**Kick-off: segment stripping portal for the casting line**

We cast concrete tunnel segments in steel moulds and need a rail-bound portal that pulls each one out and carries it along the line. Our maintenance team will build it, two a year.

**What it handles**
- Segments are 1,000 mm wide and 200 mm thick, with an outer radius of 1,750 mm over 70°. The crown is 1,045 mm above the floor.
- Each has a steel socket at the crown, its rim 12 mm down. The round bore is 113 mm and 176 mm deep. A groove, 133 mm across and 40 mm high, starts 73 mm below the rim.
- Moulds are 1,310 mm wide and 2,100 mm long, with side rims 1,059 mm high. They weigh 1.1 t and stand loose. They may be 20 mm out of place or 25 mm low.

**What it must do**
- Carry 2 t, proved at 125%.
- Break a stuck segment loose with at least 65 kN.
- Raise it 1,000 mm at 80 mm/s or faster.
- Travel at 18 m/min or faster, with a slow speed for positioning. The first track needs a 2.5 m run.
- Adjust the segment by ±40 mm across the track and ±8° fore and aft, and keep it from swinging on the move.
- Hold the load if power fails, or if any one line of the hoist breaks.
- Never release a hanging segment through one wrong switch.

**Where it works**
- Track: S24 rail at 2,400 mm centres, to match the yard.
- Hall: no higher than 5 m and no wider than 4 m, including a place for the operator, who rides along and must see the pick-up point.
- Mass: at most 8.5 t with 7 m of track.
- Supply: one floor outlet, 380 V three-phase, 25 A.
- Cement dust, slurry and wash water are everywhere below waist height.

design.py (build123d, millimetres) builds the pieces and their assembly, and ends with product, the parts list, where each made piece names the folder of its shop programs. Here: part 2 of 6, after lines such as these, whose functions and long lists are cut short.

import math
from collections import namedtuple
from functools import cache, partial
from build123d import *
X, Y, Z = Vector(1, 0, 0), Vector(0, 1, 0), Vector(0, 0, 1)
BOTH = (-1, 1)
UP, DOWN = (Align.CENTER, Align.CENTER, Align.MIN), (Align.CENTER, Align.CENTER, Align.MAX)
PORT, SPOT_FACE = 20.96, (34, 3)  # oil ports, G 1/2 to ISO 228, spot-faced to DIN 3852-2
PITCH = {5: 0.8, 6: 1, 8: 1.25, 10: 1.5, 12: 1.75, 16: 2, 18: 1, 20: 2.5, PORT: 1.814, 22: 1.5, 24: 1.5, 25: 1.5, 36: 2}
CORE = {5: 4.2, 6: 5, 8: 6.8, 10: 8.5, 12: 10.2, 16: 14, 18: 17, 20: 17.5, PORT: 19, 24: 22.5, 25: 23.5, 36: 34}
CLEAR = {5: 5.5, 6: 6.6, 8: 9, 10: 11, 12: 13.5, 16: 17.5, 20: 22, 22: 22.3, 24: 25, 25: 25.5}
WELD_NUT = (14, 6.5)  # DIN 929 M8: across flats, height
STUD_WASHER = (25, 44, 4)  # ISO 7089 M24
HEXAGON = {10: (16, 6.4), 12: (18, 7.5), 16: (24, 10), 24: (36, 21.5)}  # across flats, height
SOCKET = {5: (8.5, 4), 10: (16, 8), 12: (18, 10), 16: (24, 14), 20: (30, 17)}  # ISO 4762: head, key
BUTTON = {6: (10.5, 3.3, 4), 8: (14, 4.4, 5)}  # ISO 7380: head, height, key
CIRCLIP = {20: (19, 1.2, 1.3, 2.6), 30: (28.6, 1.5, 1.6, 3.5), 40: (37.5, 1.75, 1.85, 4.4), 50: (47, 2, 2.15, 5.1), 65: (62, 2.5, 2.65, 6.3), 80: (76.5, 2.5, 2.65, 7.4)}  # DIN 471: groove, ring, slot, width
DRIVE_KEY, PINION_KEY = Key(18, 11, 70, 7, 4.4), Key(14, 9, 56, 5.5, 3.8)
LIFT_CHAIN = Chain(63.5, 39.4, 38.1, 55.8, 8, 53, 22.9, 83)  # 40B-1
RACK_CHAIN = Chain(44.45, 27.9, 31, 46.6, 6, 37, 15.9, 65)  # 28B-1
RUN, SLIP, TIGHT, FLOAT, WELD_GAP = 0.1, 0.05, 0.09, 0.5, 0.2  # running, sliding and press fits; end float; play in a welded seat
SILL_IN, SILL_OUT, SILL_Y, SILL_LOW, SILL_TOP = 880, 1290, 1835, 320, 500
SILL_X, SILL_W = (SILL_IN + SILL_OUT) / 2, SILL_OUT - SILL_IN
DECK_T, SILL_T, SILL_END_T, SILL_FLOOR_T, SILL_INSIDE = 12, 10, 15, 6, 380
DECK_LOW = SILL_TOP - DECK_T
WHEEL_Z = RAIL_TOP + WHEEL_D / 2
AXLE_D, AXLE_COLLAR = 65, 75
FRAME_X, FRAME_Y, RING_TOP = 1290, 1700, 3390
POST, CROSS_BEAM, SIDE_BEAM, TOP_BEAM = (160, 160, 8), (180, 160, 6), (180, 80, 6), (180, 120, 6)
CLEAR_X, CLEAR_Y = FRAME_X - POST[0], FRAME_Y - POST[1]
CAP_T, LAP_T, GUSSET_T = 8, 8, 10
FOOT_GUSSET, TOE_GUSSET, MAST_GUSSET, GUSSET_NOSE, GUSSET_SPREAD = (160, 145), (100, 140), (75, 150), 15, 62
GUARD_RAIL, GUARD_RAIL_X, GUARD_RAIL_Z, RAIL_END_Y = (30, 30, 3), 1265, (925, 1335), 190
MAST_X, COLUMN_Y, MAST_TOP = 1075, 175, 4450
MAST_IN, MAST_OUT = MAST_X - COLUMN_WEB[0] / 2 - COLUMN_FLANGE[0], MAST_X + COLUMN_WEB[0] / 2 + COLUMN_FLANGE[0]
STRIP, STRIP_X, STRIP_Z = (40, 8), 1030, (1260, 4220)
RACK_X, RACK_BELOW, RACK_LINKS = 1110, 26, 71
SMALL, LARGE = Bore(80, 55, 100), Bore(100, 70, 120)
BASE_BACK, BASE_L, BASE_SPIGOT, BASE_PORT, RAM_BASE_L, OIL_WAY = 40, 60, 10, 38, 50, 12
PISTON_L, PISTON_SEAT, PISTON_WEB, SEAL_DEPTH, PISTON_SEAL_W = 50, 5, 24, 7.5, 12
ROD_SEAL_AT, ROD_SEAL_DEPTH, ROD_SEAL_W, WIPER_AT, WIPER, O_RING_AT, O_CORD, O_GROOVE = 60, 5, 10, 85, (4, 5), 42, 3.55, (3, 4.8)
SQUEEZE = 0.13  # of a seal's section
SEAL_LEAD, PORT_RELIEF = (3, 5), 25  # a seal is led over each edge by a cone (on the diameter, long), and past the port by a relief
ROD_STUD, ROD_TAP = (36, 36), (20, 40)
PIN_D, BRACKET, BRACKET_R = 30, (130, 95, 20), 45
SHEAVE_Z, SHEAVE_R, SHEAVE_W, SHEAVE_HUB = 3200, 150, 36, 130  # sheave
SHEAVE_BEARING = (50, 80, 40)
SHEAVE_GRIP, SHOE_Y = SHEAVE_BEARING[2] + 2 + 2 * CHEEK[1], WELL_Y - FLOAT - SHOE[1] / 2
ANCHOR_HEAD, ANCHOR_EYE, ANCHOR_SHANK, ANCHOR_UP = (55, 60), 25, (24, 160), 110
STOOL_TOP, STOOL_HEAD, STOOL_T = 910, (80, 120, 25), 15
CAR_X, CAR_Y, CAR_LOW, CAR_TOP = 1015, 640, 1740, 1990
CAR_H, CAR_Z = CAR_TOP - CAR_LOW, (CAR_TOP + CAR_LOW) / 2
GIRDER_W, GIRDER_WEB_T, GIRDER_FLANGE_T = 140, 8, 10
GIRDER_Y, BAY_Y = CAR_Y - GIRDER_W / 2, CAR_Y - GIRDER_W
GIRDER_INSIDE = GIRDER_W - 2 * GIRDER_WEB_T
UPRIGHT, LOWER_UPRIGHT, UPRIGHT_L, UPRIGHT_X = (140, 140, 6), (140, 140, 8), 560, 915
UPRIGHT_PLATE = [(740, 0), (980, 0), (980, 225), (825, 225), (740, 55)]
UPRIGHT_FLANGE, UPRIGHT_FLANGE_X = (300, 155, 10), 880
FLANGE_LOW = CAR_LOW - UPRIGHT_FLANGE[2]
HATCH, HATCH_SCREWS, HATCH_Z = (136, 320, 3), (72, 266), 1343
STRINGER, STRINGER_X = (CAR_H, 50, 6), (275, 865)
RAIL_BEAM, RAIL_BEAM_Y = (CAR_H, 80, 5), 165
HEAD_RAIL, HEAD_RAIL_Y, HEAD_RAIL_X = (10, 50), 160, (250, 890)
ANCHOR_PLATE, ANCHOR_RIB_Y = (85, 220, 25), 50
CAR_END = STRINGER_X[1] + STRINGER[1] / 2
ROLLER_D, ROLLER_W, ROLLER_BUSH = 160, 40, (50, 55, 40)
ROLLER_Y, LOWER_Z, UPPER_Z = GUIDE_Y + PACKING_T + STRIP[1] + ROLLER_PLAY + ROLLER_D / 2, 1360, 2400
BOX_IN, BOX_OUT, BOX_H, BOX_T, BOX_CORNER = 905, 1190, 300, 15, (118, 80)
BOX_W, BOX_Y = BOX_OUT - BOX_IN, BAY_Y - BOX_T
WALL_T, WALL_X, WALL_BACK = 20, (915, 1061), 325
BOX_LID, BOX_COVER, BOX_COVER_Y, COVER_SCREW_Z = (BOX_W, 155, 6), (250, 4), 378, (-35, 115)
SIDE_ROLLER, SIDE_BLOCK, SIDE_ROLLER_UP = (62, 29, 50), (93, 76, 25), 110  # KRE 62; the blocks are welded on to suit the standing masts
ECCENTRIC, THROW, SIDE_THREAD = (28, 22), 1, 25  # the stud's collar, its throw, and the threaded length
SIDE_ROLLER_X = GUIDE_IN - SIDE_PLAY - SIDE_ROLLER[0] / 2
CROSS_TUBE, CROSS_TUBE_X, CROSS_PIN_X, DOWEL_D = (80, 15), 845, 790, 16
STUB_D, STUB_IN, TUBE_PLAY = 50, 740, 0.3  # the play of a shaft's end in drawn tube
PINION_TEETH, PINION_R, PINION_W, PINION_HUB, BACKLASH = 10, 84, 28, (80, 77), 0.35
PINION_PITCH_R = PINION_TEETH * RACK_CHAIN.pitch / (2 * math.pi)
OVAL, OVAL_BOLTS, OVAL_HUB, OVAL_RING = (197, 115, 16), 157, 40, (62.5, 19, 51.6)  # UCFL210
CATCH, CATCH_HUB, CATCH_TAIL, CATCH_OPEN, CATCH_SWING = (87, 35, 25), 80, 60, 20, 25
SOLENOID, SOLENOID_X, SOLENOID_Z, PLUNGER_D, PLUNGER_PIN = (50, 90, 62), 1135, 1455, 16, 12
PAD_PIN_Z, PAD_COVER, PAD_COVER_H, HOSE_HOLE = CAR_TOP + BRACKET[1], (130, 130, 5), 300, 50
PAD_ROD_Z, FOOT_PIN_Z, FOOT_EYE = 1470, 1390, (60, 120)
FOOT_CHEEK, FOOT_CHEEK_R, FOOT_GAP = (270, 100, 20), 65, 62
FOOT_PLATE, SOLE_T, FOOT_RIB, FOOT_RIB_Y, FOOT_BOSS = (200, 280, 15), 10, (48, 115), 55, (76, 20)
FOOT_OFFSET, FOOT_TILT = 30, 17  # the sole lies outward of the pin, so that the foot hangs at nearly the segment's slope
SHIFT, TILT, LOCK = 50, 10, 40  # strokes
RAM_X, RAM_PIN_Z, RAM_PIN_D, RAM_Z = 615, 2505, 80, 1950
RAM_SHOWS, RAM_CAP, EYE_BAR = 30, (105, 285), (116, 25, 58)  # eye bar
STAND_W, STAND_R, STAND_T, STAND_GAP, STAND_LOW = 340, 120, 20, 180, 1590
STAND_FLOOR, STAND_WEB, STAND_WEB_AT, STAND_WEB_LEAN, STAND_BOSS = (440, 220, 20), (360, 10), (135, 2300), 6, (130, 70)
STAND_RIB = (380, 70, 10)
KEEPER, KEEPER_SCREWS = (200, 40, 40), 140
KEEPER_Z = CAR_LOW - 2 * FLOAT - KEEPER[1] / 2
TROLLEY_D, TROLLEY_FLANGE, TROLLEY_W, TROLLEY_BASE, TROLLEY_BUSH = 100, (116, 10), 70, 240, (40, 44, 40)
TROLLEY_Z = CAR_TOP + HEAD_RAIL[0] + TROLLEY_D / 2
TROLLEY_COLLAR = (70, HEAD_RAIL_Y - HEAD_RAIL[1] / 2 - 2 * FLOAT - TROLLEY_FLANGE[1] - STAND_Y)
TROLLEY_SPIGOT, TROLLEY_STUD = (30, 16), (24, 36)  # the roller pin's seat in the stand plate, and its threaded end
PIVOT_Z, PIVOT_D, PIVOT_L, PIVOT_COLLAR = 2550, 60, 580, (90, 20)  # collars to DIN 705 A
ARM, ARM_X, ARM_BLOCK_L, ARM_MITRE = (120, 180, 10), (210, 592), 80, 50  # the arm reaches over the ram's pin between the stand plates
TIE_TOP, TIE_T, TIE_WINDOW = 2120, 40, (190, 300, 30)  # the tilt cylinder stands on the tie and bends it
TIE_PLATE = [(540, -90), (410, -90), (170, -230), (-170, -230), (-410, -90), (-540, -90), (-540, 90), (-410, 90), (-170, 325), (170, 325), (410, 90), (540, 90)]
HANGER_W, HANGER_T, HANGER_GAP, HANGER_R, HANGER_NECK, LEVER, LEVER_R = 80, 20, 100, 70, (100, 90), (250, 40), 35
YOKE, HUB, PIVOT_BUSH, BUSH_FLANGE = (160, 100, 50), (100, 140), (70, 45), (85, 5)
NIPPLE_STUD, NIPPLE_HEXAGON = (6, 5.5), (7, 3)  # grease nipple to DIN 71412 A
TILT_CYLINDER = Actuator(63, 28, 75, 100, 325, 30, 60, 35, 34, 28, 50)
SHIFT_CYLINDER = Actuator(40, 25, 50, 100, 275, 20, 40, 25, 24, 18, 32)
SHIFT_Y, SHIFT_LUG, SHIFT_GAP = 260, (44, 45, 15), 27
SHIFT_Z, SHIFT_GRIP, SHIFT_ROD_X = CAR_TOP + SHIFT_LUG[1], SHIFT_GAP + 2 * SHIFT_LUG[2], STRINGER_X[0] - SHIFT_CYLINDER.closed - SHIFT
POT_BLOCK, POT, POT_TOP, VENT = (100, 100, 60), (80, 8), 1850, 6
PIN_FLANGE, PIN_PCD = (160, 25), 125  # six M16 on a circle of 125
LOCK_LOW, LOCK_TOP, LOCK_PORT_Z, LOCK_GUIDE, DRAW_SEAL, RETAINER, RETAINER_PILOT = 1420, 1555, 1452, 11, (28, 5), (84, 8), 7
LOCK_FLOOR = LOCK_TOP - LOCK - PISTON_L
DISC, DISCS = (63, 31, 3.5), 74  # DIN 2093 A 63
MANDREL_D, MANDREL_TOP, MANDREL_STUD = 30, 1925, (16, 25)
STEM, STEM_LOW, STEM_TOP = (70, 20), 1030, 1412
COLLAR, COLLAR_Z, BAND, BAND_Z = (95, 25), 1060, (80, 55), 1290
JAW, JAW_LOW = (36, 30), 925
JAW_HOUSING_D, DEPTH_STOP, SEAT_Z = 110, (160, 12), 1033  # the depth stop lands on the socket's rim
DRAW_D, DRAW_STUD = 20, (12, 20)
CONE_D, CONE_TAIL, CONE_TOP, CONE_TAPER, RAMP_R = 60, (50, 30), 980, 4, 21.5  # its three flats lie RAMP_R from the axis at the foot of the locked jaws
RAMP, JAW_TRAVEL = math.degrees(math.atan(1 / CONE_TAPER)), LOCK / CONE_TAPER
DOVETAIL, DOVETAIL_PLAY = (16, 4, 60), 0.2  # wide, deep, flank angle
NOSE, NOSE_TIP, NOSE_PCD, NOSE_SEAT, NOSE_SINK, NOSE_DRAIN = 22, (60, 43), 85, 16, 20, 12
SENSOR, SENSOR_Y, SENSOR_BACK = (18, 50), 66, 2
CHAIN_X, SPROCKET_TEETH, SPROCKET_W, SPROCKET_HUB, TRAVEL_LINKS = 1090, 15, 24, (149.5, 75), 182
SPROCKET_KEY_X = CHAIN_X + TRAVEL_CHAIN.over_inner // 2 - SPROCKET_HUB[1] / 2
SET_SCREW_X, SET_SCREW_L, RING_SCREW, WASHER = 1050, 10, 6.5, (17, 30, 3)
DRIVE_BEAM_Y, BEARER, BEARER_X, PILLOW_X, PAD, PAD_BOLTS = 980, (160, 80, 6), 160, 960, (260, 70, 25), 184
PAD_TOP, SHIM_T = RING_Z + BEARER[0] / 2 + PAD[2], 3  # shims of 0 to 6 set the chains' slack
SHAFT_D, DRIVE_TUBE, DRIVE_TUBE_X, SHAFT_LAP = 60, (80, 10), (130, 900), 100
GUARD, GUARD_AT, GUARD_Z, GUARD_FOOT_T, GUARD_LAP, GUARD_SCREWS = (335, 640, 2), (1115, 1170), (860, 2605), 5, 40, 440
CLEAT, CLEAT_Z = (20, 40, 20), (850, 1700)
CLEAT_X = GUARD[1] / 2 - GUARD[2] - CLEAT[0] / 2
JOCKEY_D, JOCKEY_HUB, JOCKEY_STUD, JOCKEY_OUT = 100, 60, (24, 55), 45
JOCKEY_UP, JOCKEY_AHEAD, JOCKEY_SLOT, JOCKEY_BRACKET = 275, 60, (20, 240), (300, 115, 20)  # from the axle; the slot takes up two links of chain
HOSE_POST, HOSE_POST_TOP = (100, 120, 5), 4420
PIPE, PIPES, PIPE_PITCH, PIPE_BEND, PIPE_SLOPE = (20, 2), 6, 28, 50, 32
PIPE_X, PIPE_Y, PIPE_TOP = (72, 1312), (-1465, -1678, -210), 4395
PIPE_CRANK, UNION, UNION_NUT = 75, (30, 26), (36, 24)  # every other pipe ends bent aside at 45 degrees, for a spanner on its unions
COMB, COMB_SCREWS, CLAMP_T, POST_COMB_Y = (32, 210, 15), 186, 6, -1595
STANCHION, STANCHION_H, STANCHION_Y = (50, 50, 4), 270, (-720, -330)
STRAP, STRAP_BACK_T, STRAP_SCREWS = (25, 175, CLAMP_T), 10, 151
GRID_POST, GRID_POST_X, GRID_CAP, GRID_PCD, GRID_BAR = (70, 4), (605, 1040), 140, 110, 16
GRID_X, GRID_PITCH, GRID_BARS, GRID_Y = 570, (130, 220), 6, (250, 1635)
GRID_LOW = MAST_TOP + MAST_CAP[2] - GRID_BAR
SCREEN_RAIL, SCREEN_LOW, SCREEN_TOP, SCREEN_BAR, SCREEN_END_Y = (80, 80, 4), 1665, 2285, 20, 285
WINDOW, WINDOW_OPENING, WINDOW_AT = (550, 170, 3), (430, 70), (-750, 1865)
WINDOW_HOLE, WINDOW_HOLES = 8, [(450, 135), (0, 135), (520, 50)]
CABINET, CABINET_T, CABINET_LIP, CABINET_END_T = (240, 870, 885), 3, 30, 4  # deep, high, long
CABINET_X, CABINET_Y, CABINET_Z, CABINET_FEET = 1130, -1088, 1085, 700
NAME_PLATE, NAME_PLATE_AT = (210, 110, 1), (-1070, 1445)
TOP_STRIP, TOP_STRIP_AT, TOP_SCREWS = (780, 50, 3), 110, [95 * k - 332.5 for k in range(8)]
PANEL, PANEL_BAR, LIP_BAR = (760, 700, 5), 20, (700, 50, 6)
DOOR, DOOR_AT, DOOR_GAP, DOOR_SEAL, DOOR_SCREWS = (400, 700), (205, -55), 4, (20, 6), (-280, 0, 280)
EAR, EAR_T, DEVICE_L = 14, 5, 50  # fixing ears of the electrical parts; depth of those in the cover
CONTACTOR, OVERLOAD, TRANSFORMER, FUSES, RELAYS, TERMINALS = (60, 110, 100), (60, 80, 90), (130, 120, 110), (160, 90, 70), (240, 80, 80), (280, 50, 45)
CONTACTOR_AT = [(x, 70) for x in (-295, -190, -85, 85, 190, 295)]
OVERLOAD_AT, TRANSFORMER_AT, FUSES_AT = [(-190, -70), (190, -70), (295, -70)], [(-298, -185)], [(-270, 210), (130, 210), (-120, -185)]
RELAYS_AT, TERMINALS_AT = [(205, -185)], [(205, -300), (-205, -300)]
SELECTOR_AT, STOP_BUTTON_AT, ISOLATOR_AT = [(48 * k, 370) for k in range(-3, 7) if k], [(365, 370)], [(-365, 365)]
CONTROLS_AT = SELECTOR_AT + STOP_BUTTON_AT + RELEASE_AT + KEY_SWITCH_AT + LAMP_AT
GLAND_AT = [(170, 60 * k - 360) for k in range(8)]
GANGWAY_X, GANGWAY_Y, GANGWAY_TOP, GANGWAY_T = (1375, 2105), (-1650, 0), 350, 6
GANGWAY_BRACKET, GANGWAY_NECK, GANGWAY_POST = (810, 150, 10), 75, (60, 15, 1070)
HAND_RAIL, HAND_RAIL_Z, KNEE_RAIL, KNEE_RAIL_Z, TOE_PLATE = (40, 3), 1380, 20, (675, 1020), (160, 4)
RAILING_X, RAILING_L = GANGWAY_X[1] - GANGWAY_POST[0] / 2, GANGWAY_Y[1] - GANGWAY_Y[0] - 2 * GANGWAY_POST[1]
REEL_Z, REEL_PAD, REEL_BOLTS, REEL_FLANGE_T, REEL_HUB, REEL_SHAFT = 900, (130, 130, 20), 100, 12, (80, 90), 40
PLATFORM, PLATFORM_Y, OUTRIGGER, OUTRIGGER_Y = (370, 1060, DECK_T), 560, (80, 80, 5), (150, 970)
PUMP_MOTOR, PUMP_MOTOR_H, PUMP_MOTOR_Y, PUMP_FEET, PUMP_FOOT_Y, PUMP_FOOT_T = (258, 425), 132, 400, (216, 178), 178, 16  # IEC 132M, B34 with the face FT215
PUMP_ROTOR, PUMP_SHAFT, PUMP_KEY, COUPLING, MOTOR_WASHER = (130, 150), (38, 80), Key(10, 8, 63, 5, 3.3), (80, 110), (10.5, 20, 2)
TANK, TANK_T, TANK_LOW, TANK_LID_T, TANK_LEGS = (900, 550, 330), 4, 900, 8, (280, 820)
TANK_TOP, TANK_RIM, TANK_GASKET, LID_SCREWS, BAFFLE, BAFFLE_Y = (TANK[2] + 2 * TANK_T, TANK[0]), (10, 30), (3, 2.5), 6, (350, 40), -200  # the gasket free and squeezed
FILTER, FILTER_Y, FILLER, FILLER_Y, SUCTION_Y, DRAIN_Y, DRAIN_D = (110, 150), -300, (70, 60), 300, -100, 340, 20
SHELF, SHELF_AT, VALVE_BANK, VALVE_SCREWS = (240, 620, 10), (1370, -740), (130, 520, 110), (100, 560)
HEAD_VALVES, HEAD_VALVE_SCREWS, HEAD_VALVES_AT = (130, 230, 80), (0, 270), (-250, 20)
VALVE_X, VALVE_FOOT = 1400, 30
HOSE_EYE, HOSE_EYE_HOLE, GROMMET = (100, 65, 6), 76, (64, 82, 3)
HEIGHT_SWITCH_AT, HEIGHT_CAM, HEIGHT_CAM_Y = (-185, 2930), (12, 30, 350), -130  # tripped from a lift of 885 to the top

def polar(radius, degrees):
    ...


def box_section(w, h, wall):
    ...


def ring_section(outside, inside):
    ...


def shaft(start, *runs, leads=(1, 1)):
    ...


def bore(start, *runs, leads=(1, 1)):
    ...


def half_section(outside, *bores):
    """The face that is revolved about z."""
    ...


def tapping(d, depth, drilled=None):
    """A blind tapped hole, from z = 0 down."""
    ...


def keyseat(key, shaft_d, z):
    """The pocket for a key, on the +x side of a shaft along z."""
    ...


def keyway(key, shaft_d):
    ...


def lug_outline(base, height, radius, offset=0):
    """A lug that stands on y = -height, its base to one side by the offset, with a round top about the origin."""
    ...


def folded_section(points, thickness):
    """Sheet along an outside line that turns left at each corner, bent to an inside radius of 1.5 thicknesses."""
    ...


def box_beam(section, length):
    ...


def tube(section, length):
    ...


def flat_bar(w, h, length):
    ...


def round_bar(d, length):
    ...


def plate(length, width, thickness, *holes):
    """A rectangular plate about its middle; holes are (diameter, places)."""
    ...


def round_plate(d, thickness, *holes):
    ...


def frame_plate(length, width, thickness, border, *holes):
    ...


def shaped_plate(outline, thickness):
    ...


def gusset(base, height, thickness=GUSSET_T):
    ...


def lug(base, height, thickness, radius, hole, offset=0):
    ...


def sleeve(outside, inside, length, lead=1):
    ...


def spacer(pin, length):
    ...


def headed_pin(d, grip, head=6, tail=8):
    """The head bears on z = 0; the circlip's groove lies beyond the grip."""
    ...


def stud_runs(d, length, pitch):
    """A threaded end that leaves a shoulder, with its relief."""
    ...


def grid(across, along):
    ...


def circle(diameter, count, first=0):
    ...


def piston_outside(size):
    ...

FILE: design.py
def make_sheave_pin():
    return headed_pin(SHEAVE_BEARING[0], SHEAVE_GRIP)


def make_chain_anchor():
    low = ANCHOR_EYE - ANCHOR_HEAD[1] - ANCHOR_SHANK[1]
    with BuildPart() as anchor:
        revolve(half_section(shaft(low, *stud_runs(*ANCHOR_SHANK, 3)[::-1], ANCHOR_HEAD, leads=(2, 2))), Axis.Z)
        with Locations(Plane.XZ):
            Hole((LIFT_CHAIN.pin + RUN) / 2)
    return anchor.part


def make_stool_leg():
    return plate(STOOL_HEAD[0], STOOL_TOP - STOOL_HEAD[2] - SILL_TOP, STOOL_T)


def make_stool_head():
    return plate(*STOOL_HEAD, (CLEAR[24], [(0, 0)]))


# ======== Carriage

def make_girder_web():
    return plate(2 * CAR_X, CAR_H, GIRDER_WEB_T)


def make_girder_flange():
    return plate(2 * CAR_X, GIRDER_INSIDE, GIRDER_FLANGE_T, (SMALL.tube + 1, [(0, 0)]))


def make_girder_end():
    return plate(GIRDER_INSIDE, CAR_H - 2 * GIRDER_FLANGE_T, CAP_T)


def make_upright():
    return box_beam(UPRIGHT, UPRIGHT_L)


def make_lower_upright():
    with BuildPart() as upright:
        extrude(box_section(*LOWER_UPRIGHT), amount=UPRIGHT_L - UPRIGHT_FLANGE[2])
        with Locations(Plane((UPRIGHT[0] / 2, 0, FLANGE_LOW - HATCH_Z), Y, X)):
            with Locations(*grid(*HATCH_SCREWS)):
                Hole(8 / 2, LOWER_UPRIGHT[2])
    return upright.part


def make_upright_flange():
    return plate(*UPRIGHT_FLANGE)


def make_upright_plate():
    return shaped_plate(UPRIGHT_PLATE, UPRIGHT[2])


def make_upright_cover():
    return plate(*HATCH, (CLEAR[8], grid(*HATCH_SCREWS)))


def make_stringer():
    return box_beam(STRINGER, 2 * BAY_Y)


def make_rail_beam():
    return box_beam(RAIL_BEAM, STRINGER_X[1] - STRINGER_X[0] - STRINGER[1])


def make_head_rail():
    return flat_bar(*HEAD_RAIL, HEAD_RAIL_X[1] - HEAD_RAIL_X[0])


def make_anchor_plate():
    return plate(*ANCHOR_PLATE, (CLEAR[24], [(MAST_X - SHEAVE_R - CAR_END - ANCHOR_PLATE[0] / 2, 0)]))


def make_height_cam():
    return flat_bar(*HEIGHT_CAM)


def box_face(outline):
    with BuildPart() as face:
        with BuildSketch():
            Polygon(*outline, align=None)
        extrude(amount=BOX_T / 2, both=True)
        with Locations(*[Plane((BOX_W, z, 0), z_dir=X) for z in COVER_SCREW_Z]):
            add(tapping(8, 15), mode=Mode.SUBTRACT)
    return face.part


def make_upper_box_face():
    return box_face([(0, -BOX_H / 2), (BOX_W, -BOX_H / 2), (BOX_W, BOX_H / 2), (0, BOX_H / 2)])


def make_lower_box_face():
    with BuildPart() as face:
        add(box_face([(0, -BOX_H / 2), (BOX_W - BOX_CORNER[0], -BOX_H / 2), (BOX_W, BOX_CORNER[1] - BOX_H / 2), (BOX_W, BOX_H / 2), (0, BOX_H / 2)]))
        with Locations((SOLENOID_X - BOX_IN, SOLENOID_Z - LOWER_Z)):
            with Locations(*grid(SOLENOID[0] + EAR, 0)):
                Hole(5 / 2)
    return face.part


def make_upper_box_wall():
    axis = ROLLER_Y - (BOX_Y + WALL_BACK) / 2
    return plate(BOX_Y - WALL_BACK, BOX_H, WALL_T, (ROLLER_BUSH[1], [(axis, 0)]), (16, [(axis, y) for _, y in grid(0, OVAL_BOLTS)]))


def make_lower_box_wall():
    return plate(BOX_Y - WALL_BACK, BOX_H, WALL_T, (STUB_D, [(ROLLER_Y - (BOX_Y + WALL_BACK) / 2, 0)]))


def make_box_lid():
    return plate(*BOX_LID)


def make_upper_box_cover():
    return plate(BOX_COVER[0], BOX_H, BOX_COVER[1], (CLEAR[8], [(BAY_Y - BOX_T / 2 - BOX_COVER_Y, z) for z in COVER_SCREW_Z]))


def make_lower_box_cover():
    return plate(BOX_COVER[0], BOX_H - BOX_CORNER[1], BOX_COVER[1], (CLEAR[8], [(BAY_Y - BOX_T / 2 - BOX_COVER_Y, z - BOX_CORNER[1] / 2) for z in COVER_SCREW_Z]))


def make_side_roller_block():
    return plate(*SIDE_BLOCK, (ECCENTRIC[0], [(SIDE_ROLLER_X - BOX_IN - SIDE_BLOCK[0] / 2, 0)]))


def make_guide_roller():
    return sleeve(ROLLER_D, ROLLER_BUSH[1], ROLLER_W)


def make_roller_spacer():
    return spacer(STUB_D, STRIP_X - ROLLER_W / 2 - BOX_IN - WALL_T - 2 * FLOAT)


def make_roller_pin():
    return headed_pin(STUB_D, WALL_X[1] + WALL_T / 2 - BOX_IN, head=35)


def make_catch_pin():
    return headed_pin(STUB_D, RACK_X + CATCH[2] / 2 - BOX_IN, head=35)


def make_catch_spacer():
    return spacer(STUB_D, RACK_X - CATCH[2] / 2 - WALL_X[1] - WALL_T / 2 - FLOAT)


def make_safety_catch():
    length, width, thickness = CATCH
    tail = -90 - CATCH_OPEN - CATCH_SWING / 2
    with BuildPart() as catch:
        with BuildSketch():
            Rectangle(length + 5, width, align=(Align.MIN, Align.CENTER))
            Circle(length, mode=Mode.INTERSECT)
            Circle(CATCH_HUB / 2)
            with Locations(Location(polar(CATCH_TAIL - 18, tail), tail)):
                SlotCenterToCenter(40, width)
            with Locations(Location(polar(CATCH_TAIL, tail), tail)):
                SlotCenterToCenter(5, PLUNGER_PIN + 0.4, mode=Mode.SUBTRACT)
        extrude(amount=thickness / 2, both=True)
        Hole(STUB_D / 2)
    return catch.part


def pinned_tube(section, length, pin_from_end):
    with BuildPart() as piece:
        add(tube(section, length))
        with Locations(*[Plane((0, 0, z), z_dir=X) for z in (pin_from_end, length - pin_from_end)]):
            Hole(DOWEL_D / 2)
    return piece.part


def make_cross_tube():
    return pinned_tube(CROSS_TUBE, 2 * CROSS_TUBE_X, CROSS_TUBE_X - CROSS_PIN_X)  # the racks' lugs are welded on last, with the carriage level and both pinions in mesh


def make_dark_cross_tube():
    return make_cross_tube()


def make_pinion_shaft():
    groove, _, slot, _ = CIRCLIP[STUB_D]
    with BuildPart() as stub:
        revolve(half_section(shaft(0, (STUB_D - TUBE_PLAY, CROSS_TUBE_X + 1 - STUB_IN), (STUB_D - SLIP, RACK_X + PINION_HUB[1] / 2 + FLOAT - CROSS_TUBE_X - 1),
                                   (groove, slot), (STUB_D - SLIP, 8))), Axis.Z)
        add(keyseat(PINION_KEY, STUB_D, RACK_X - STUB_IN), mode=Mode.SUBTRACT)
        with Locations(Plane((0, 0, CROSS_PIN_X - STUB_IN), z_dir=X)):
            Hole(DOWEL_D / 2)
    return stub.part


def pinion_gap():
    """Seat and involute flank of the gap on the +x side that takes a roller of the rack: floor, flank's foot, its middle and its tip."""
    r, seat = PINION_PITCH_R, RACK_CHAIN.roller / 2 + BACKLASH
    last = math.sqrt(PINION_R**2 - r**2)
    return [Vector(r - seat, 0), *(Vector(r, -s).rotate(Axis.Z, math.degrees((s + seat) / r)) for s in (0, 0.7 * last, last))]


def make_pinion():
    floor, foot, middle, tip = pinion_gap()
    with BuildPart() as pinion:
        with BuildSketch():
            with BuildLine():
                for k in range(PINION_TEETH):
                    a, b, c, d, e, f, g, land, after = (p.rotate(Axis.Z, 360 * k / PINION_TEETH) for p in (
                        *(Vector(p.X, -p.Y) for p in (tip, middle, foot)), floor, foot, middle, tip, polar(PINION_R, 180 / PINION_TEETH), Vector(tip.X, -tip.Y).rotate(Axis.Z, 360 / PINION_TEETH)))
                    for arc in ((a, b, c), (c, d, e), (e, f, g), (g, land, after)):
                        ThreePointArc(*arc)
            make_face()
        extrude(amount=PINION_W / 2, both=True)
        revolve(half_section(shaft(-PINION_HUB[1] / 2, PINION_HUB)), Axis.Z)
        revolve(half_section(bore(-PINION_HUB[1] / 2, (STUB_D, PINION_HUB[1]))), Axis.Z, mode=Mode.SUBTRACT)
        add(keyway(PINION_KEY, STUB_D), mode=Mode.SUBTRACT)
    return pinion.part


# ======== Steadying pads

def make_pad_cover():
    with BuildPart() as cover:
        extrude(box_section(*PAD_COVER), amount=PAD_COVER_H)
        with Locations(Plane((0, 0, BRACKET[1]), z_dir=Y)):
            Hole(PIN_D / 2 + 1)
        with Locations(Plane((PAD_COVER[0] / 2, 0, BRACKET[1] - BASE_PORT), z_dir=X)):
            Hole(HOSE_HOLE / 2, PAD_COVER[2])
    return cover.part


def make_pad_cover_cap():
    return plate(PAD_COVER[0] - 4, PAD_COVER[1] - 4, CAP_T)


def make_foot_eye():
    with BuildPart() as eye:
        revolve(half_section(shaft(-FOOT_EYE[1], FOOT_EYE, leads=(3, 1))), Axis.Z)
        Cylinder(CORE[ROD_STUD[0]] / 2, ROD_STUD[1] + 12, align=DOWN, mode=Mode.SUBTRACT)
        Cylinder(ROD_STUD[0] / 2, ROD_STUD[1] + 4, align=DOWN, mode=Mode.SUBTRACT)
        with Locations(Plane((0, 0, FOOT_PIN_Z - PAD_ROD_Z), z_dir=Y)):
            Hole(PIN_D / 2)
    return eye.part


def make_foot_cheek():
    return lug(*FOOT_CHEEK, FOOT_CHEEK_R, PIN_D, FOOT_OFFSET)


def make_foot_boss():
    return sleeve(FOOT_BOSS[0], PIN_D, FOOT_BOSS[1])


def make_foot_rib():
    return gusset(*FOOT_RIB)


def make_foot_plate():
    return plate(*FOOT_PLATE)


def make_foot_sole():
    return plate(*FOOT_PLATE[:2], SOLE_T)


# ======== Head

def make_stand_plate():
    with BuildPart() as stand:
        with BuildSketch():
            add(lug_outline(STAND_W, RAM_PIN_Z - TROLLEY_Z, STAND_R))
            with Locations((0, TROLLEY_Z - RAM_PIN_Z)):
                Rectangle(STAND_W, TROLLEY_Z - STAND_LOW, align=(Align.CENTER, Align.MAX))
        extrude(amount=STAND_T / 2, both=True)
        Hole((STAND_BOSS[0] + WELD_GAP) / 2)
        for d, z, apart in ((TROLLEY_SPIGOT[0], TROLLEY_Z, TROLLEY_BASE), (12, KEEPER_Z, KEEPER_SCREWS)):
            with Locations(*[(x, z - RAM_PIN_Z) for x, _ in grid(apart, 0)]):
                Hole(d / 2)
    return stand.part


def make_stand_floor():
    return plate(*STAND_FLOOR, (LARGE.tube + 11, [(0, 0)]))


def make_stand_web():
    return plate(STAND_WEB[0], STAND_GAP, STAND_WEB[1])


def make_stand_rib():
    return plate(*STAND_RIB)


def make_stand_boss():
    return sleeve(STAND_BOSS[0], RAM_PIN_D, STAND_BOSS[1], 2)


def make_ram_spacer():
    return spacer(RAM_PIN_D, (STAND_GAP - EYE_BAR[1]) / 2 - FLOAT)


def make_keeper():
    return plate(*KEEPER, (CLEAR[12], grid(KEEPER_SCREWS, 0)))


def make_head_roller():
    width = TROLLEY_W - TROLLEY_COLLAR[1]
    with BuildPart() as roller:
        revolve(half_section(shaft(0, TROLLEY_FLANGE, (TROLLEY_D, width - TROLLEY_FLANGE[1]), leads=(1, 3)),
                             bore(0, (TROLLEY_BUSH[0] + 1, width - TROLLEY_BUSH[2]), TROLLEY_BUSH[1:])), Axis.Z)
    return roller.part


def make_head_roller_pin():
    d = TROLLEY_BUSH[0]
    groove, _, slot, _ = CIRCLIP[d]
    with BuildPart() as pin:  # its nut draws the collar against the stand plate, at z = 0
        revolve(half_section(shaft(-TROLLEY_SPIGOT[1] - TROLLEY_STUD[1], *stud_runs(*TROLLEY_STUD, 3)[::-1], (TROLLEY_SPIGOT[0] - SLIP, TROLLEY_SPIGOT[1]), TROLLEY_COLLAR,
                                   (d - SLIP, TROLLEY_W - TROLLEY_COLLAR[1] + 2 * FLOAT), (groove, slot), (d - SLIP, 8), leads=(2, 1))), Axis.Z)
    return pin.part


def make_head_tie():
    with BuildPart() as tie:  # its ends are bevelled by the welder and butt-welded between the stand plates
        with BuildSketch():
            Polygon(*TIE_PLATE[::-1], align=None)
            RectangleRounded(*TIE_WINDOW, mode=Mode.SUBTRACT)
        extrude(amount=TIE_T / 2, both=True)
        with Locations(HEAD_VALVES_AT):
            with Locations(*[(x, y, TIE_T / 2) for x, y in grid(*HEAD_VALVE_SCREWS)]):
                add(tapping(10, 20), mode=Mode.SUBTRACT)
    return tie.part


def make_head_arm():
    length = ARM_X[1] - ARM_X[0] - ARM_BLOCK_L
    with BuildPart() as arm:
        extrude(box_section(*ARM), amount=length + ARM[0])
        split(bisect_by=Plane((0, 0, length), z_dir=Z.rotate(Axis.Y, -ARM_MITRE)), keep=Keep.BOTTOM)
    return arm.part


def make_arm_block():
    with BuildPart() as block:
        Box(*ARM[:2], ARM_BLOCK_L, align=UP)
        Hole(PIVOT_D / 2)
        with Locations(Plane((0, 0, ARM_BLOCK_L / 2), z_dir=X)):
            Hole(DOWEL_D / 2)
    return block.part


def make_pivot_shaft():
    with BuildPart() as piece:  # without a groove, since the stripping force bends it
        revolve(half_section(shaft(-PIVOT_L / 2, (PIVOT_D - SLIP, PIVOT_L), leads=(2, 2))), Axis.Z)
        with Locations(*[Plane((0, 0, way * (ARM_X[0] + ARM_BLOCK_L / 2)), z_dir=X) for way in (-1, 1)]):
            Hole(DOWEL_D / 2)
    return piece.part


def make_hanger():
    with BuildPart() as hanger:
        with BuildSketch():
            Circle(HANGER_R)
            Rectangle(*HANGER_NECK, align=(Align.CENTER, Align.MIN))
            Rectangle(HANGER_W, PIVOT_Z - POT_TOP, align=(Align.CENTER, Align.MAX))
            with Locations(Location(LEVER, math.degrees(math.atan2(LEVER[1], LEVER[0])) - 90)):
                add(lug_outline(HANGER_NECK[0], math.hypot(*LEVER), LEVER_R))
        extrude(amount=HANGER_T / 2, both=True)
        Hole((HUB[0] + WELD_GAP) / 2)
        with Locations(LEVER):
            Hole(PIN_D / 2)
    return hanger.part


def make_yoke():
    return flat_bar(YOKE[2], YOKE[1], YOKE[0])


def make_pivot_hub():
    with BuildPart() as hub:
        add(sleeve(HUB[0], PIVOT_BUSH[0], HUB[1]))
        with Locations(Plane((HUB[0] / 2, 0, HUB[1] / 2), z_dir=X)):  # grease fills the room between the bushes and leaves through them
            Cylinder(NIPPLE_STUD[0] / 2, HUB[0] / 2, align=DOWN, mode=Mode.SUBTRACT)
    return hub.part


def make_pivot_bush():
    with BuildPart() as bush:
        revolve(half_section(shaft(-BUSH_FLANGE[1], BUSH_FLANGE, (PIVOT_BUSH[0] + TIGHT, PIVOT_BUSH[1])),
                             bore(-BUSH_FLANGE[1], (PIVOT_D + TIGHT, BUSH_FLANGE[1] + PIVOT_BUSH[1]))), Axis.Z)  # the bore closes to size when it is pressed in
    return bush.part


def make_eye_spacer():
    return spacer(PIN_D, (HANGER_GAP - TILT_CYLINDER.eye_w) / 2 - FLOAT)


def make_shift_lug():
    return lug(*SHIFT_LUG, SHIFT_LUG[0] / 2, SHIFT_CYLINDER.pin)


def make_shift_pin():
    return headed_pin(SHIFT_CYLINDER.pin, SHIFT_GRIP, head=5, tail=5)


# ======== Pin

def make_pot_block():
    with BuildPart() as block:
        Box(*POT_BLOCK, align=UP)
        Hole(DISC[1] / 2)
    return block.part


def make_spring_pot():
    length = POT_TOP - LOCK_TOP - PIN_FLANGE[1]
    with BuildPart() as pot:
        add(tube(POT, length))
        with Locations(Plane((0, 0, length - 20), z_dir=X)):  # vents and drains the room behind the lock piston
            Hole(VENT / 2)
    return pot.part


def pin_flange(middle, bolt_hole):
    with BuildPart() as flange:
        extrude(ring_section(PIN_FLANGE[0], middle), amount=PIN_FLANGE[1])
        chamfer(flange.edges().filter_by(GeomType.CIRCLE), 1)
        with Locations(*circle(PIN_PCD, 6, 30)):
            Hole(bolt_hole / 2)
    return flange.part


def make_pot_flange():
    return pin_flange(POT[0] - 2 * POT[1], 16)


def make_stem_flange():
    return pin_flange(STEM[0] + WELD_GAP, CLEAR[16])

def make_lock_cylinder():
    guide, groove = (DRAW_D + RUN, LOCK_GUIDE), (DRAW_SEAL[0], DRAW_SEAL[1] + FLOAT)
    chamber = (SMALL.bore - 30, LOCK_FLOOR - LOCK_LOW - RETAINER[1] - groove[1] - LOCK_GUIDE)
    with BuildPart() as body:
        revolve(half_section(shaft(0, (PIN_FLANGE[0], LOCK_TOP - LOCK_LOW)), bore(0, RETAINER, groove, guide, chamber, (SMALL.bore, LOCK_TOP - LOCK_FLOOR), leads=(0.5, 2))), Axis.Z)
        with Locations(*circle(PIN_PCD, 6, 30)):
            Hole(CLEAR[16] / 2)
        with Locations(Plane((PIN_FLANGE[0] / 2 - SPOT_FACE[1], 0, LOCK_PORT_Z - LOCK_LOW), z_dir=X)):
            Cylinder(SPOT_FACE[0] / 2, 2 * SPOT_FACE[1], align=UP, mode=Mode.SUBTRACT)
            add(tapping(PORT, 15), mode=Mode.SUBTRACT)
            Cylinder(OIL_WAY / 2, PIN_FLANGE[0] / 2, align=DOWN, mode=Mode.SUBTRACT)
    return body.part


def make_seal_retainer():
    with BuildPart() as retainer:  # closes the seal's groove, and centres the stem's flange
        revolve(half_section(shaft(-RETAINER_PILOT, (STEM[0], RETAINER_PILOT), (RETAINER[0] - RUN, RETAINER[1]), leads=(0.5, 0.5)),
                             bore(-RETAINER_PILOT, (DRAW_D + 2 * RUN, RETAINER_PILOT + RETAINER[1]), leads=(0.5, 0))), Axis.Z)
    return retainer.part


def make_lock_piston():
    with BuildPart() as piece:
        revolve(half_section(piston_outside(SMALL) + shaft(PISTON_L, *stud_runs(*MANDREL_STUD, PITCH[MANDREL_STUD[0]]), leads=(0, 1.5))), Axis.Z)
        with Locations(Plane((0, 0, 0), z_dir=-Z)):
            add(tapping(DRAW_STUD[0], DRAW_STUD[1] + 3), mode=Mode.SUBTRACT)
    return piece.part


def make_spring_mandrel():
    with BuildPart() as mandrel:  # guides every disc, and works the lock switch with its top
        Cylinder(MANDREL_D / 2, MANDREL_TOP - LOCK_FLOOR - PISTON_L, align=UP)
        with Locations(Plane((0, 0, 0), z_dir=-Z)):
            add(tapping(MANDREL_STUD[0], MANDREL_STUD[1] + 3), mode=Mode.SUBTRACT)
    return mandrel.part


def make_draw_rod():
    end = stud_runs(*DRAW_STUD, PITCH[DRAW_STUD[0]])
    with BuildPart() as rod:
        revolve(half_section(shaft(-DRAW_STUD[1], *end[::-1], (DRAW_D - SEAL_LEAD[0], DRAW_D, SEAL_LEAD[1]), (DRAW_D, LOCK_FLOOR - CONE_TOP - SEAL_LEAD[1]), *end, leads=(1.5, 1.5))), Axis.Z)
    return rod.part


def ramp_plane(out=0):
    """On the cone's flat, level with the foot of the locked jaws: z runs up the slope, and x points outward."""
    return Plane((RAMP_R + out, 0, 0), X.rotate(Axis.Y, RAMP), Z.rotate(Axis.Y, RAMP))


def jaw_side(play=0):
    """What lies outside a flat of the cone, with the dovetail that reaches into it."""
    half, deep = DOVETAIL[0] / 2 - 2 * play, DOVETAIL[1] - play
    neck = half - deep / math.tan(math.radians(DOVETAIL[2]))
    with BuildSketch() as section:
        Rectangle(CONE_D, CONE_D, align=(Align.MIN, Align.CENTER))
        Polygon((0, neck), (-deep, half), (-deep, -half), (0, -neck), align=None)
    return section.sketch


def make_cone():
    top = CONE_TOP - JAW_LOW
    with BuildPart() as cone:
        revolve(half_section(shaft(-CONE_TAIL[1], (CONE_TAIL[0], CONE_TAIL[1] + 2), (CONE_D - 2 * RUN, top - 2))), Axis.Z)
        for k in range(3):
            extrude(Rot(0, 0, 120 * k) * (ramp_plane() * jaw_side()), amount=2 * top, both=True, mode=Mode.SUBTRACT)
        with Locations((0, 0, top)):
            add(tapping(DRAW_STUD[0], DRAW_STUD[1] + 3), mode=Mode.SUBTRACT)
    return cone.part


def make_stem():
    return sleeve(STEM[0], STEM[0] - 2 * STEM[1], STEM_TOP - STEM_LOW)


def make_jaw_housing():
    room = CONE_TOP + LOCK + 2 - JAW_LOW
    with BuildPart() as housing:
        revolve(half_section(shaft(0, (JAW_HOUSING_D, SEAT_Z - JAW_LOW), DEPTH_STOP),
                             bore(0, (CONE_D, room), (STEM[0] - 2 * STEM[1], STEM_LOW - JAW_LOW - room), (STEM[0] + WELD_GAP, SEAT_Z + DEPTH_STOP[1] - STEM_LOW))), Axis.Z)
        with PolarLocations(0, 3):
            Box(JAW_HOUSING_D, *JAW, align=(Align.MIN, Align.CENTER, Align.MIN), mode=Mode.SUBTRACT)
        with Locations(*[Plane(p, z_dir=-Z) for p in circle(NOSE_PCD, 3, 60)]):
            add(tapping(12, 22), mode=Mode.SUBTRACT)
        with Locations((0, SENSOR_Y)):
            Hole(SENSOR[0] / 2)
    return housing.part


def make_stem_collar():
    return sleeve(COLLAR[0], STEM[0] + WELD_GAP, COLLAR[1], 3)


def make_stem_band():
    return sleeve(BAND[0], STEM[0] + WELD_GAP, BAND[1])


def make_jaw():
    with BuildPart() as jaw:
        with BuildSketch():
            with Locations((JAW_TRAVEL, 0)):  # drawn in, its whole face lies inside the housing
                Circle(JAW_HOUSING_D / 2 - FLOAT)
            Rectangle(JAW_HOUSING_D, JAW[0] - 2 * RUN, align=(Align.MIN, Align.CENTER), mode=Mode.INTERSECT)
        extrude(amount=JAW[1] - 2 * RUN)
        extrude(ramp_plane(SLIP) * jaw_side(DOVETAIL_PLAY), amount=2 * JAW[1], both=True, mode=Mode.INTERSECT)
    return jaw.part


def make_nose():
    length, pocket = NOSE + NOSE_TIP[1], (CONE_TAIL[0] + 2, CONE_TAIL[1] + 2)
    with BuildPart() as nose:  # its cone finds the socket from 26 aside
        revolve(half_section(shaft(-length, (NOSE_TIP[0], JAW_HOUSING_D, NOSE_TIP[1]), (JAW_HOUSING_D, NOSE), leads=(0, 0.5)),
                             bore(-length, (NOSE_DRAIN, length - pocket[1]), pocket)), Axis.Z)
        with Locations(*[p - Z * NOSE_SEAT for p in circle(NOSE_PCD, 3, 60)]):
            Hole(CLEAR[12] / 2)
            Cylinder(NOSE_SINK / 2, length, align=DOWN, mode=Mode.SUBTRACT)
    return nose.part


# ======== Travel drive

def make_drive_beam():
    return box_beam(TOP_BEAM, 2 * MAST_OUT)


def make_bearer():
    return box_beam(BEARER, CLEAR_Y - DRIVE_BEAM_Y - TOP_BEAM[1] / 2)


def make_drive_pad():
    return plate(*PAD, (16, grid(PAD_BOLTS, 0)))


def make_drive_shim():
    return plate(*PAD[:2], SHIM_T, (CLEAR[16], grid(PAD_BOLTS, 0)))


def make_drive_tube():
    return pinned_tube(DRIVE_TUBE, DRIVE_TUBE_X[1] - DRIVE_TUBE_X[0], SHAFT_LAP / 2)


def make_sprocket_shaft():
    start, hub, collar = DRIVE_TUBE_X[1] - SHAFT_LAP, SPROCKET_KEY_X - SPROCKET_HUB[1] / 2 - 5, SPROCKET_KEY_X + SPROCKET_HUB[1] / 2
    with BuildPart() as stub:
        revolve(half_section(shaft(0, (SHAFT_D - TUBE_PLAY, SHAFT_LAP + 1), (SHAFT_D - SLIP, hub - start - SHAFT_LAP - 1),
                                   (AXLE_D - SLIP, collar - hub), (AXLE_COLLAR, 10))), Axis.Z)
        add(keyseat(DRIVE_KEY, AXLE_D, SPROCKET_KEY_X - start), mode=Mode.SUBTRACT)
        with Locations(Plane((0, 0, SHAFT_LAP / 2), z_dir=X)):
            Hole(DOWEL_D / 2)
    return stub.part


def make_jockey_bracket():
    with BuildPart() as bracket:
        with BuildSketch():
            Rectangle(*JOCKEY_BRACKET[:2], align=(Align.CENTER, Align.MIN))
            with Locations((0, WHEEL_Z + JOCKEY_UP - SILL_TOP)):
                SlotCenterToCenter(JOCKEY_SLOT[1] - JOCKEY_SLOT[0], CLEAR[JOCKEY_STUD[0]], mode=Mode.SUBTRACT)
        extrude(amount=JOCKEY_BRACKET[2] / 2, both=True)
    return bracket.part


def make_jockey_pin():
    d, _, width = TROLLEY_BUSH
    groove, _, slot, _ = CIRCLIP[d]
    with BuildPart() as pin:  # its nut draws the collar against the bracket, at z = 0
        revolve(half_section(shaft(-JOCKEY_STUD[1], *stud_runs(*JOCKEY_STUD, 3)[::-1], (JOCKEY_HUB, JOCKEY_OUT - width / 2 - FLOAT),
                                   (d - SLIP, width + 2 * FLOAT), (groove, slot), (d - SLIP, 6), leads=(2, 1))), Axis.Z)
    return pin.part


def make_jockey_roller():
    width = TROLLEY_BUSH[2]
    hub = (JOCKEY_HUB, (width - SPROCKET_W) / 2)
    with BuildPart() as roller:
        revolve(half_section(shaft(-width / 2, hub, (JOCKEY_D - 4, JOCKEY_D, 2), (JOCKEY_D, SPROCKET_W - 4), (JOCKEY_D, JOCKEY_D - 4, 2), hub), bore(-width / 2, TROLLEY_BUSH[1:])), Axis.Z)
    return roller.part


def guard_half(inset, thickness, height, screw_z):
    """Two of these angles, turned half round, make the guard's trunk."""
    w, length = GUARD[0] / 2 - inset, GUARD[1] / 2 - inset
    with BuildPart() as half:
        extrude(folded_section([(-length, w - thickness), (-length, -w), (length, -w)], thickness), amount=height)
        with Locations(*[Plane((x, -w, screw_z), z_dir=Y) for x, _ in grid(GUARD_SCREWS, 0)]):
            Hole(CLEAR[8] / 2, thickness)
    return half.part


def make_chain_guard():
    with BuildPart() as half:
        add(guard_half(0, GUARD[2], GUARD_Z[1] - GUARD_Z[0], GUARD_LAP / 2))
        with Locations(*[Plane((CLEAT_X, -GUARD[0] / 2, z), z_dir=Y) for z in CLEAT_Z]):  # screwed to the other half's cleats
            Hole(CLEAR[8] / 2, GUARD[2])
    return half.part


def make_guard_cleat():
    return plate(*CLEAT, (8, [(0, 0)]))


def make_guard_foot():
    height = GUARD_Z[0] + GUARD_LAP - SILL_TOP
    return guard_half(GUARD[2], GUARD_FOOT_T, height, height - GUARD_LAP / 2)


# ======== Hose post, pipes and grids

def make_hose_post():
    return box_beam(HOSE_POST, HOSE_POST_TOP - CAP_T - RING_TOP)


def make_hose_post_cap():
    return plate(HOSE_POST[0] - 4, HOSE_POST[1] - 4, CAP_T)


def pipe_corners(crank=0):
    run, upper, lower = (PIPE_X[1] - PIPE_X[0]) / math.cos(math.radians(PIPE_SLOPE)), PIPE_Y[0] - PIPE_Y[1], PIPE_Y[2] - PIPE_Y[1]
    corners = [Vector(0, upper - crank), Vector(), Vector(run, 0), Vector(run, lower - crank)]
    return [Vector(-crank, upper), *corners, Vector(run + crank, lower)] if crank else corners


def bent_pipe(corners):
    with BuildPart() as pipe:
        with BuildLine():
            FilletPolyline(*corners, radius=PIPE_BEND)
        with BuildSketch(Plane(corners[0], z_dir=corners[1] - corners[0])):
            Circle(PIPE[0] / 2)
            Circle(PIPE[0] / 2 - PIPE[1], mode=Mode.SUBTRACT)
        sweep()
    return pipe.part


def make_oil_pipe():
    return bent_pipe(pipe_corners())


def make_cranked_oil_pipe():
    return bent_pipe(pipe_corners(PIPE_CRANK))


def make_pipe_comb():
    with BuildPart() as comb:
        with BuildSketch():
            Rectangle(COMB[0] - FLOAT, COMB[1], align=(Align.MIN, Align.CENTER))  # the pipes stand proud, so that the clamp bears on them
            with Locations((COMB[0], 0)):
                with GridLocations(0, PIPE_PITCH, 1, PIPES):
                    SlotOverall(2 * PIPE[0], PIPE[0] + FLOAT, mode=Mode.SUBTRACT)
        extrude(amount=COMB[2] / 2, both=True)
        with Locations(*[Plane((COMB[0] - FLOAT, y, 0), z_dir=X) for _, y in grid(0, COMB_SCREWS)]):
            add(tapping(8, 15), mode=Mode.SUBTRACT)
    return comb.part


def make_pipe_clamp():
    return plate(COMB[2] + 10, COMB[1], CLAMP_T, (CLEAR[8], grid(0, COMB_SCREWS)))


def make_stanchion():
    return box_beam(STANCHION, STANCHION_H)


def make_pipe_strap():
    return plate(*STRAP, (CLEAR[8], grid(0, STRAP_SCREWS)))


def make_strap_back():
    return plate(*STRAP[:2], STRAP_BACK_T, (8, grid(0, STRAP_SCREWS)))


def make_hose_eye():
    return lug(HOSE_EYE[0] - 40, *HOSE_EYE[1:], HOSE_EYE[0] / 2, HOSE_EYE_HOLE)


def make_grid_post():
    return tube(GRID_POST, GRID_LOW - 2 * CAP_T - RING_TOP)


def make_grid_cap():
    return round_plate(GRID_CAP, CAP_T, (CLEAR[10], circle(GRID_PCD, 4, 45)))


def make_grid_runner():
    return round_bar(GRID_BAR, GRID_Y[1] - GRID_Y[0])


def make_grid_rung():
    return round_bar(GRID_BAR, (GRID_BARS - 1) * GRID_PITCH[0] + 2 * GRID_BAR)


# ======== Screen, cabinet and power unit

def make_screen_rail():
    return box_beam(SCREEN_RAIL, CLEAR_Y - RAIL_END_Y)


def make_screen_bar():
    return flat_bar(SCREEN_BAR, SCREEN_BAR, CLEAR_Y - RAIL_END_Y)


def make_screen_stile():
    return flat_bar(SCREEN_BAR, SCREEN_BAR, SCREEN_TOP - SCREEN_LOW - 2 * SCREEN_BAR)


def make_window_frame():
    with BuildPart() as frame:
        with BuildSketch():
            RectangleRounded(*WINDOW[:2], 5)
            RectangleRounded(*WINDOW_OPENING, 5, mode=Mode.SUBTRACT)
        extrude(amount=WINDOW[2] / 2, both=True)
        with Locations(*[p for apart in WINDOW_HOLES for p in grid(*apart)]):  # plug-welded to the mesh
            Hole(WINDOW_HOLE / 2)
    return frame.part


def make_cabinet():
    deep, half = CABINET[0], CABINET[1] / 2
    with BuildPart() as shell:
        extrude(folded_section([(CABINET_LIP - half, deep), (-half, deep), (-half, 0), (half, 0), (half, deep), (half - CABINET_LIP, deep)], CABINET_T), amount=CABINET[2] / 2, both=True)
        with Locations(*[Plane((half, TOP_STRIP_AT, z), z_dir=X) for z in TOP_SCREWS]):
            Hole(CLEAR[6] / 2, CABINET_T)
    return shell.part


def door_screws():
    return [(way * (DOOR_AT[0] - (DOOR[0] - DOOR_SEAL[0]) / 2), DOOR_AT[1] + y) for way in BOTH for y in DOOR_SCREWS]


def door_holes():
    return CLEAR[6], [((DOOR_SEAL[0] - DOOR[0]) / 2, y) for y in DOOR_SCREWS]


def make_cabinet_door():
    return plate(*DOOR, CABINET_T, door_holes())


def make_top_strip():
    return plate(*TOP_STRIP, (CLEAR[6], [(x, 0) for x in TOP_SCREWS]))


def make_lip_bar():
    return plate(*LIP_BAR, (6, [(y - DOOR_AT[1], x) for x, y in door_screws()]))


def make_cabinet_end():
    return plate(*CABINET[:2], CABINET_END_T)


def make_gland_plate():
    return plate(*CABINET[:2], CABINET_END_T, (CLEAR[25], [(x - CABINET[0] / 2, z) for x, z in GLAND_AT]))


def make_cabinet_cover():
    with BuildPart() as cover:  # the fixed front: it carries the controls, so that only an earth lead goes to each door
        add(plate(CABINET[2] + 2 * CABINET_END_T, CABINET[1], CABINET_T, (CLEAR[6], door_screws()), (CLEAR[22], CONTROLS_AT + ISOLATOR_AT)))
        with BuildSketch():
            with Locations(*[(way * DOOR_AT[0], DOOR_AT[1]) for way in BOTH]):
                RectangleRounded(DOOR[0] - 2 * DOOR_SEAL[0], DOOR[1] - 2 * DOOR_SEAL[0], 10)
        extrude(amount=CABINET_T, both=True, mode=Mode.SUBTRACT)
    return cover.part


def make_cabinet_foot():
    return box_beam(OUTRIGGER, CABINET_Z - CABINET[1] / 2 - SILL_TOP)


def make_name_plate():
    with BuildPart() as piece:
        with BuildSketch():
            RectangleRounded(*NAME_PLATE[:2], 4)
        extrude(amount=NAME_PLATE[2] / 2, both=True)
    return piece.part


def panel_screws():
    parts = ((CONTACTOR, CONTACTOR_AT), (OVERLOAD, OVERLOAD_AT), (TRANSFORMER, TRANSFORMER_AT), (FUSES, FUSES_AT), (RELAYS, RELAYS_AT), (TERMINALS, TERMINALS_AT))
    return [(x + ear, y) for size, places in parts for x, y in places for ear, _ in grid(size[0] + EAR, 0)]


def make_panel():
    return plate(*PANEL, (5, panel_screws()))


def make_panel_bar():
    return flat_bar(PANEL_BAR, PANEL_BAR, PANEL[0])


def make_gangway_bracket():
    length, depth, thickness = GANGWAY_BRACKET
    root = DECK_LOW - GANGWAY_TOP
    return shaped_plate([(0, -depth), (length, -depth), (length, 0), (GANGWAY_NECK, 0), (GUSSET_NOSE, root), (0, root)], thickness)


def make_gangway_deck():
    return plate(GANGWAY_Y[1] - GANGWAY_Y[0], GANGWAY_X[1] - GANGWAY_X[0], GANGWAY_T)  # this and the toe plate without their chequer pattern


def make_toe_plate():
    return plate(RAILING_L, *TOE_PLATE)


def make_gangway_post():
    return flat_bar(*GANGWAY_POST)


def make_hand_rail():
    return tube(HAND_RAIL, RAILING_L)


def make_knee_rail():
    return round_bar(KNEE_RAIL, RAILING_L)


def make_reel_pad():
    return plate(*REEL_PAD, (12, grid(REEL_BOLTS, REEL_BOLTS)))


def make_outrigger():
    return box_beam(OUTRIGGER, FRAME_X + PLATFORM[0] - SILL_X - SILL_INSIDE / 2 - SILL_T)


def make_platform():
    return plate(*PLATFORM, (10, [(x, y + PUMP_MOTOR_Y + PUMP_FOOT_Y - PLATFORM_Y) for x, y in grid(*PUMP_FEET)]))


def make_tank_leg():
    return box_beam(STANCHION, TANK_LOW - SILL_TOP)


def make_tank_shell():
    half, high = TANK[0] / 2, TANK[1]
    with BuildPart() as shell:
        extrude(folded_section([(-half, high), (-half, 0), (half, 0), (half, high)], TANK_T), amount=TANK[2] / 2, both=True)
        with Locations(Plane((DRAIN_Y, 0, 0), z_dir=Y)):
            Hole(DRAIN_D / 2, TANK_T)
    return shell.part


def make_tank_side():
    return plate(*TANK[:2], TANK_T)


def make_tank_baffle():
    half, (high, corner) = TANK[2] / 2, BAFFLE  # between return and suction; its cut corners let the tank drain
    return shaped_plate([(corner - half, 0), (half - corner, 0), (half, corner), (half, high), (-half, high), (-half, corner)], TANK_T)


def lid_screws():
    across, along = (size - TANK_RIM[1] for size in TANK_TOP)
    return [(way * across / 2, along * (k / (LID_SCREWS - 1) - 0.5)) for way in BOTH for k in range(LID_SCREWS)] + grid(0, along)


def make_tank_rim():
    return frame_plate(*TANK_TOP, *TANK_RIM, (8, lid_screws()))


def make_tank_gasket():
    return frame_plate(*TANK_TOP, TANK_GASKET[0], TANK_RIM[1], (CLEAR[8], lid_screws()))


def make_tank_lid():
    return plate(*TANK_TOP, TANK_LID_T, (25, [(0, FILTER_Y), (0, FILLER_Y)]), (36, [(0, SUCTION_Y)]), (CLEAR[8], lid_screws()))


def make_valve_shelf():
    return plate(*SHELF, (10, [(x + VALVE_X - SHELF_AT[0], y) for x, y in grid(*VALVE_SCREWS)]))


# ======== Bought parts: fasteners, seals and bearings

def hexagon(flats, height):
    with BuildPart() as prism:
        with BuildSketch():
            RegularPolygon(flats / 2, 6, major_radius=False)
        extrude(amount=height)
    return prism.part


def hex_bolt(d, length):
    with BuildPart() as bolt:
        add(hexagon(*HEXAGON[d]))
        Cylinder(d / 2, length, align=DOWN)
    return bolt.part


def cap_screw(d, length):
    head, key = SOCKET[d]
    with BuildPart() as screw:
        Cylinder(head / 2, d, align=UP)
        Cylinder(d / 2, length, align=DOWN)
        add(Pos(0, 0, 0.45 * d) * hexagon(key, d), mode=Mode.SUBTRACT)
    return screw.part


def button_screw(d, length):
    head, height, key = BUTTON[d]
    with BuildPart() as screw:
        revolve(half_section(shaft(-length, (d, length), (head, 0.2 * height), (head, 0.5 * head, 0.8 * height), leads=(0, 0))), Axis.Z)
        add(Pos(0, 0, 0.4 * height) * hexagon(key, height), mode=Mode.SUBTRACT)
    return screw.part


def nut(d, flats, height):
    with BuildPart() as piece:
        add(hexagon(flats, height))
        Hole(d / 2)
    return piece.part


def ring(inside, outside, width):
    with BuildPart() as piece:
        extrude(ring_section(outside, inside), amount=width)
    return piece.part


def circlip(d):
    groove, thickness, _, width = CIRCLIP[d]
    with BuildPart() as clip:
        with BuildSketch():
            with Locations((0.2 * width, 0)):
                Circle(groove / 2 + 0.8 * width)
            with Locations(*[(-groove / 2 - 0.4 * width, way * 1.2 * width) for way in (-1, 1)]):
                Circle(0.7 * width)
                Circle(0.25 * width, mode=Mode.SUBTRACT)
            Circle(groove / 2, mode=Mode.SUBTRACT)
            Rectangle(d, 1.2 * width, align=(Align.MAX, Align.CENTER), mode=Mode.SUBTRACT)
        extrude(amount=thickness)
    return clip.part


def parallel_key(key):
    with BuildPart() as piece:
        with BuildSketch():
            SlotOverall(key.length, key.w)
        extrude(amount=key.h)
    return piece.part


def dowel(length):
    with BuildPart() as pin:
        revolve(half_section(shaft(0, (DOWEL_D, length), leads=(1.6, 1.6)), bore(0, (DOWEL_D / 2, length), leads=(0, 0))), Axis.Z)
    return pin.part


def u_cup(inside, outside, width):
    """Its lips open toward -z."""
    r, w = inside / 2, (outside - inside) / 2
    with BuildPart() as seal:
        with BuildSketch(Plane.XZ):
            Polygon((r - SQUEEZE * w, 0), (r + 0.3 * w, 0), (r + w / 2, 0.45 * width), (r + 0.7 * w, 0), (r + w, 0), (r + w, width), (r, width), (r - SQUEEZE * w, 0.6 * width), align=None)
        revolve(axis=Axis.Z)
    return seal.part


def o_ring(size):
    with BuildPart() as seal:
        Torus(size.bore / 2 - O_GROOVE[0] + O_CORD / 2, O_CORD / 2)
    return seal.part


def make_housing_bolt():
    return hex_bolt(12, 30)


def make_drive_bolt():
    return hex_bolt(16, 50)


def make_drive_washer():
    return ring(*WASHER)


def make_stud_washer():
    return ring(*STUD_WASHER)


def make_flange_bolt():
    return hex_bolt(16, 35)


def make_motor_bolt():
    return hex_bolt(10, 30)


def make_motor_washer():
    return ring(*MOTOR_WASHER)


def make_rod_screw():
    return cap_screw(20, 60)


def make_stem_screw():
    return cap_screw(16, 200)  # long enough to take up the disc springs' 28 of preload, and to let it off


def make_keeper_screw():
    return cap_screw(12, 55)


def make_nose_screw():
    return cap_screw(12, 35)


def make_rack_screw():
    return cap_screw(12, 50)


def make_cap_screw():
    return cap_screw(10, 40)


def make_small_screw():
    return cap_screw(5, 12)


def make_cover_screw():
    return button_screw(8, 16)


def make_cabinet_screw():
    return button_screw(6, 12)


def make_door_screw():
    return button_screw(6, 20)


def make_lid_screw():
    return button_screw(8, 20)


def make_strap_screw():
    return button_screw(8, 35)


def make_set_screw():
    with BuildPart() as screw:
        Cylinder(10 / 2, SET_SCREW_L, align=DOWN)
        add(Pos(0, 0, -6) * hexagon(5, 6), mode=Mode.SUBTRACT)
    return screw.part


def make_anchor_nut():
    return nut(24, *HEXAGON[24])


def make_buffer_nut():
    return nut(16, 24, 14.8)


def make_grid_nut():
    return nut(10, 16, 8.4)


def make_cabinet_nut():
    return nut(6, 10, 5.2)


def make_side_roller_nut():
    return nut(24, 36, 12)


def make_guard_nut():
    return nut(8, *WELD_NUT)
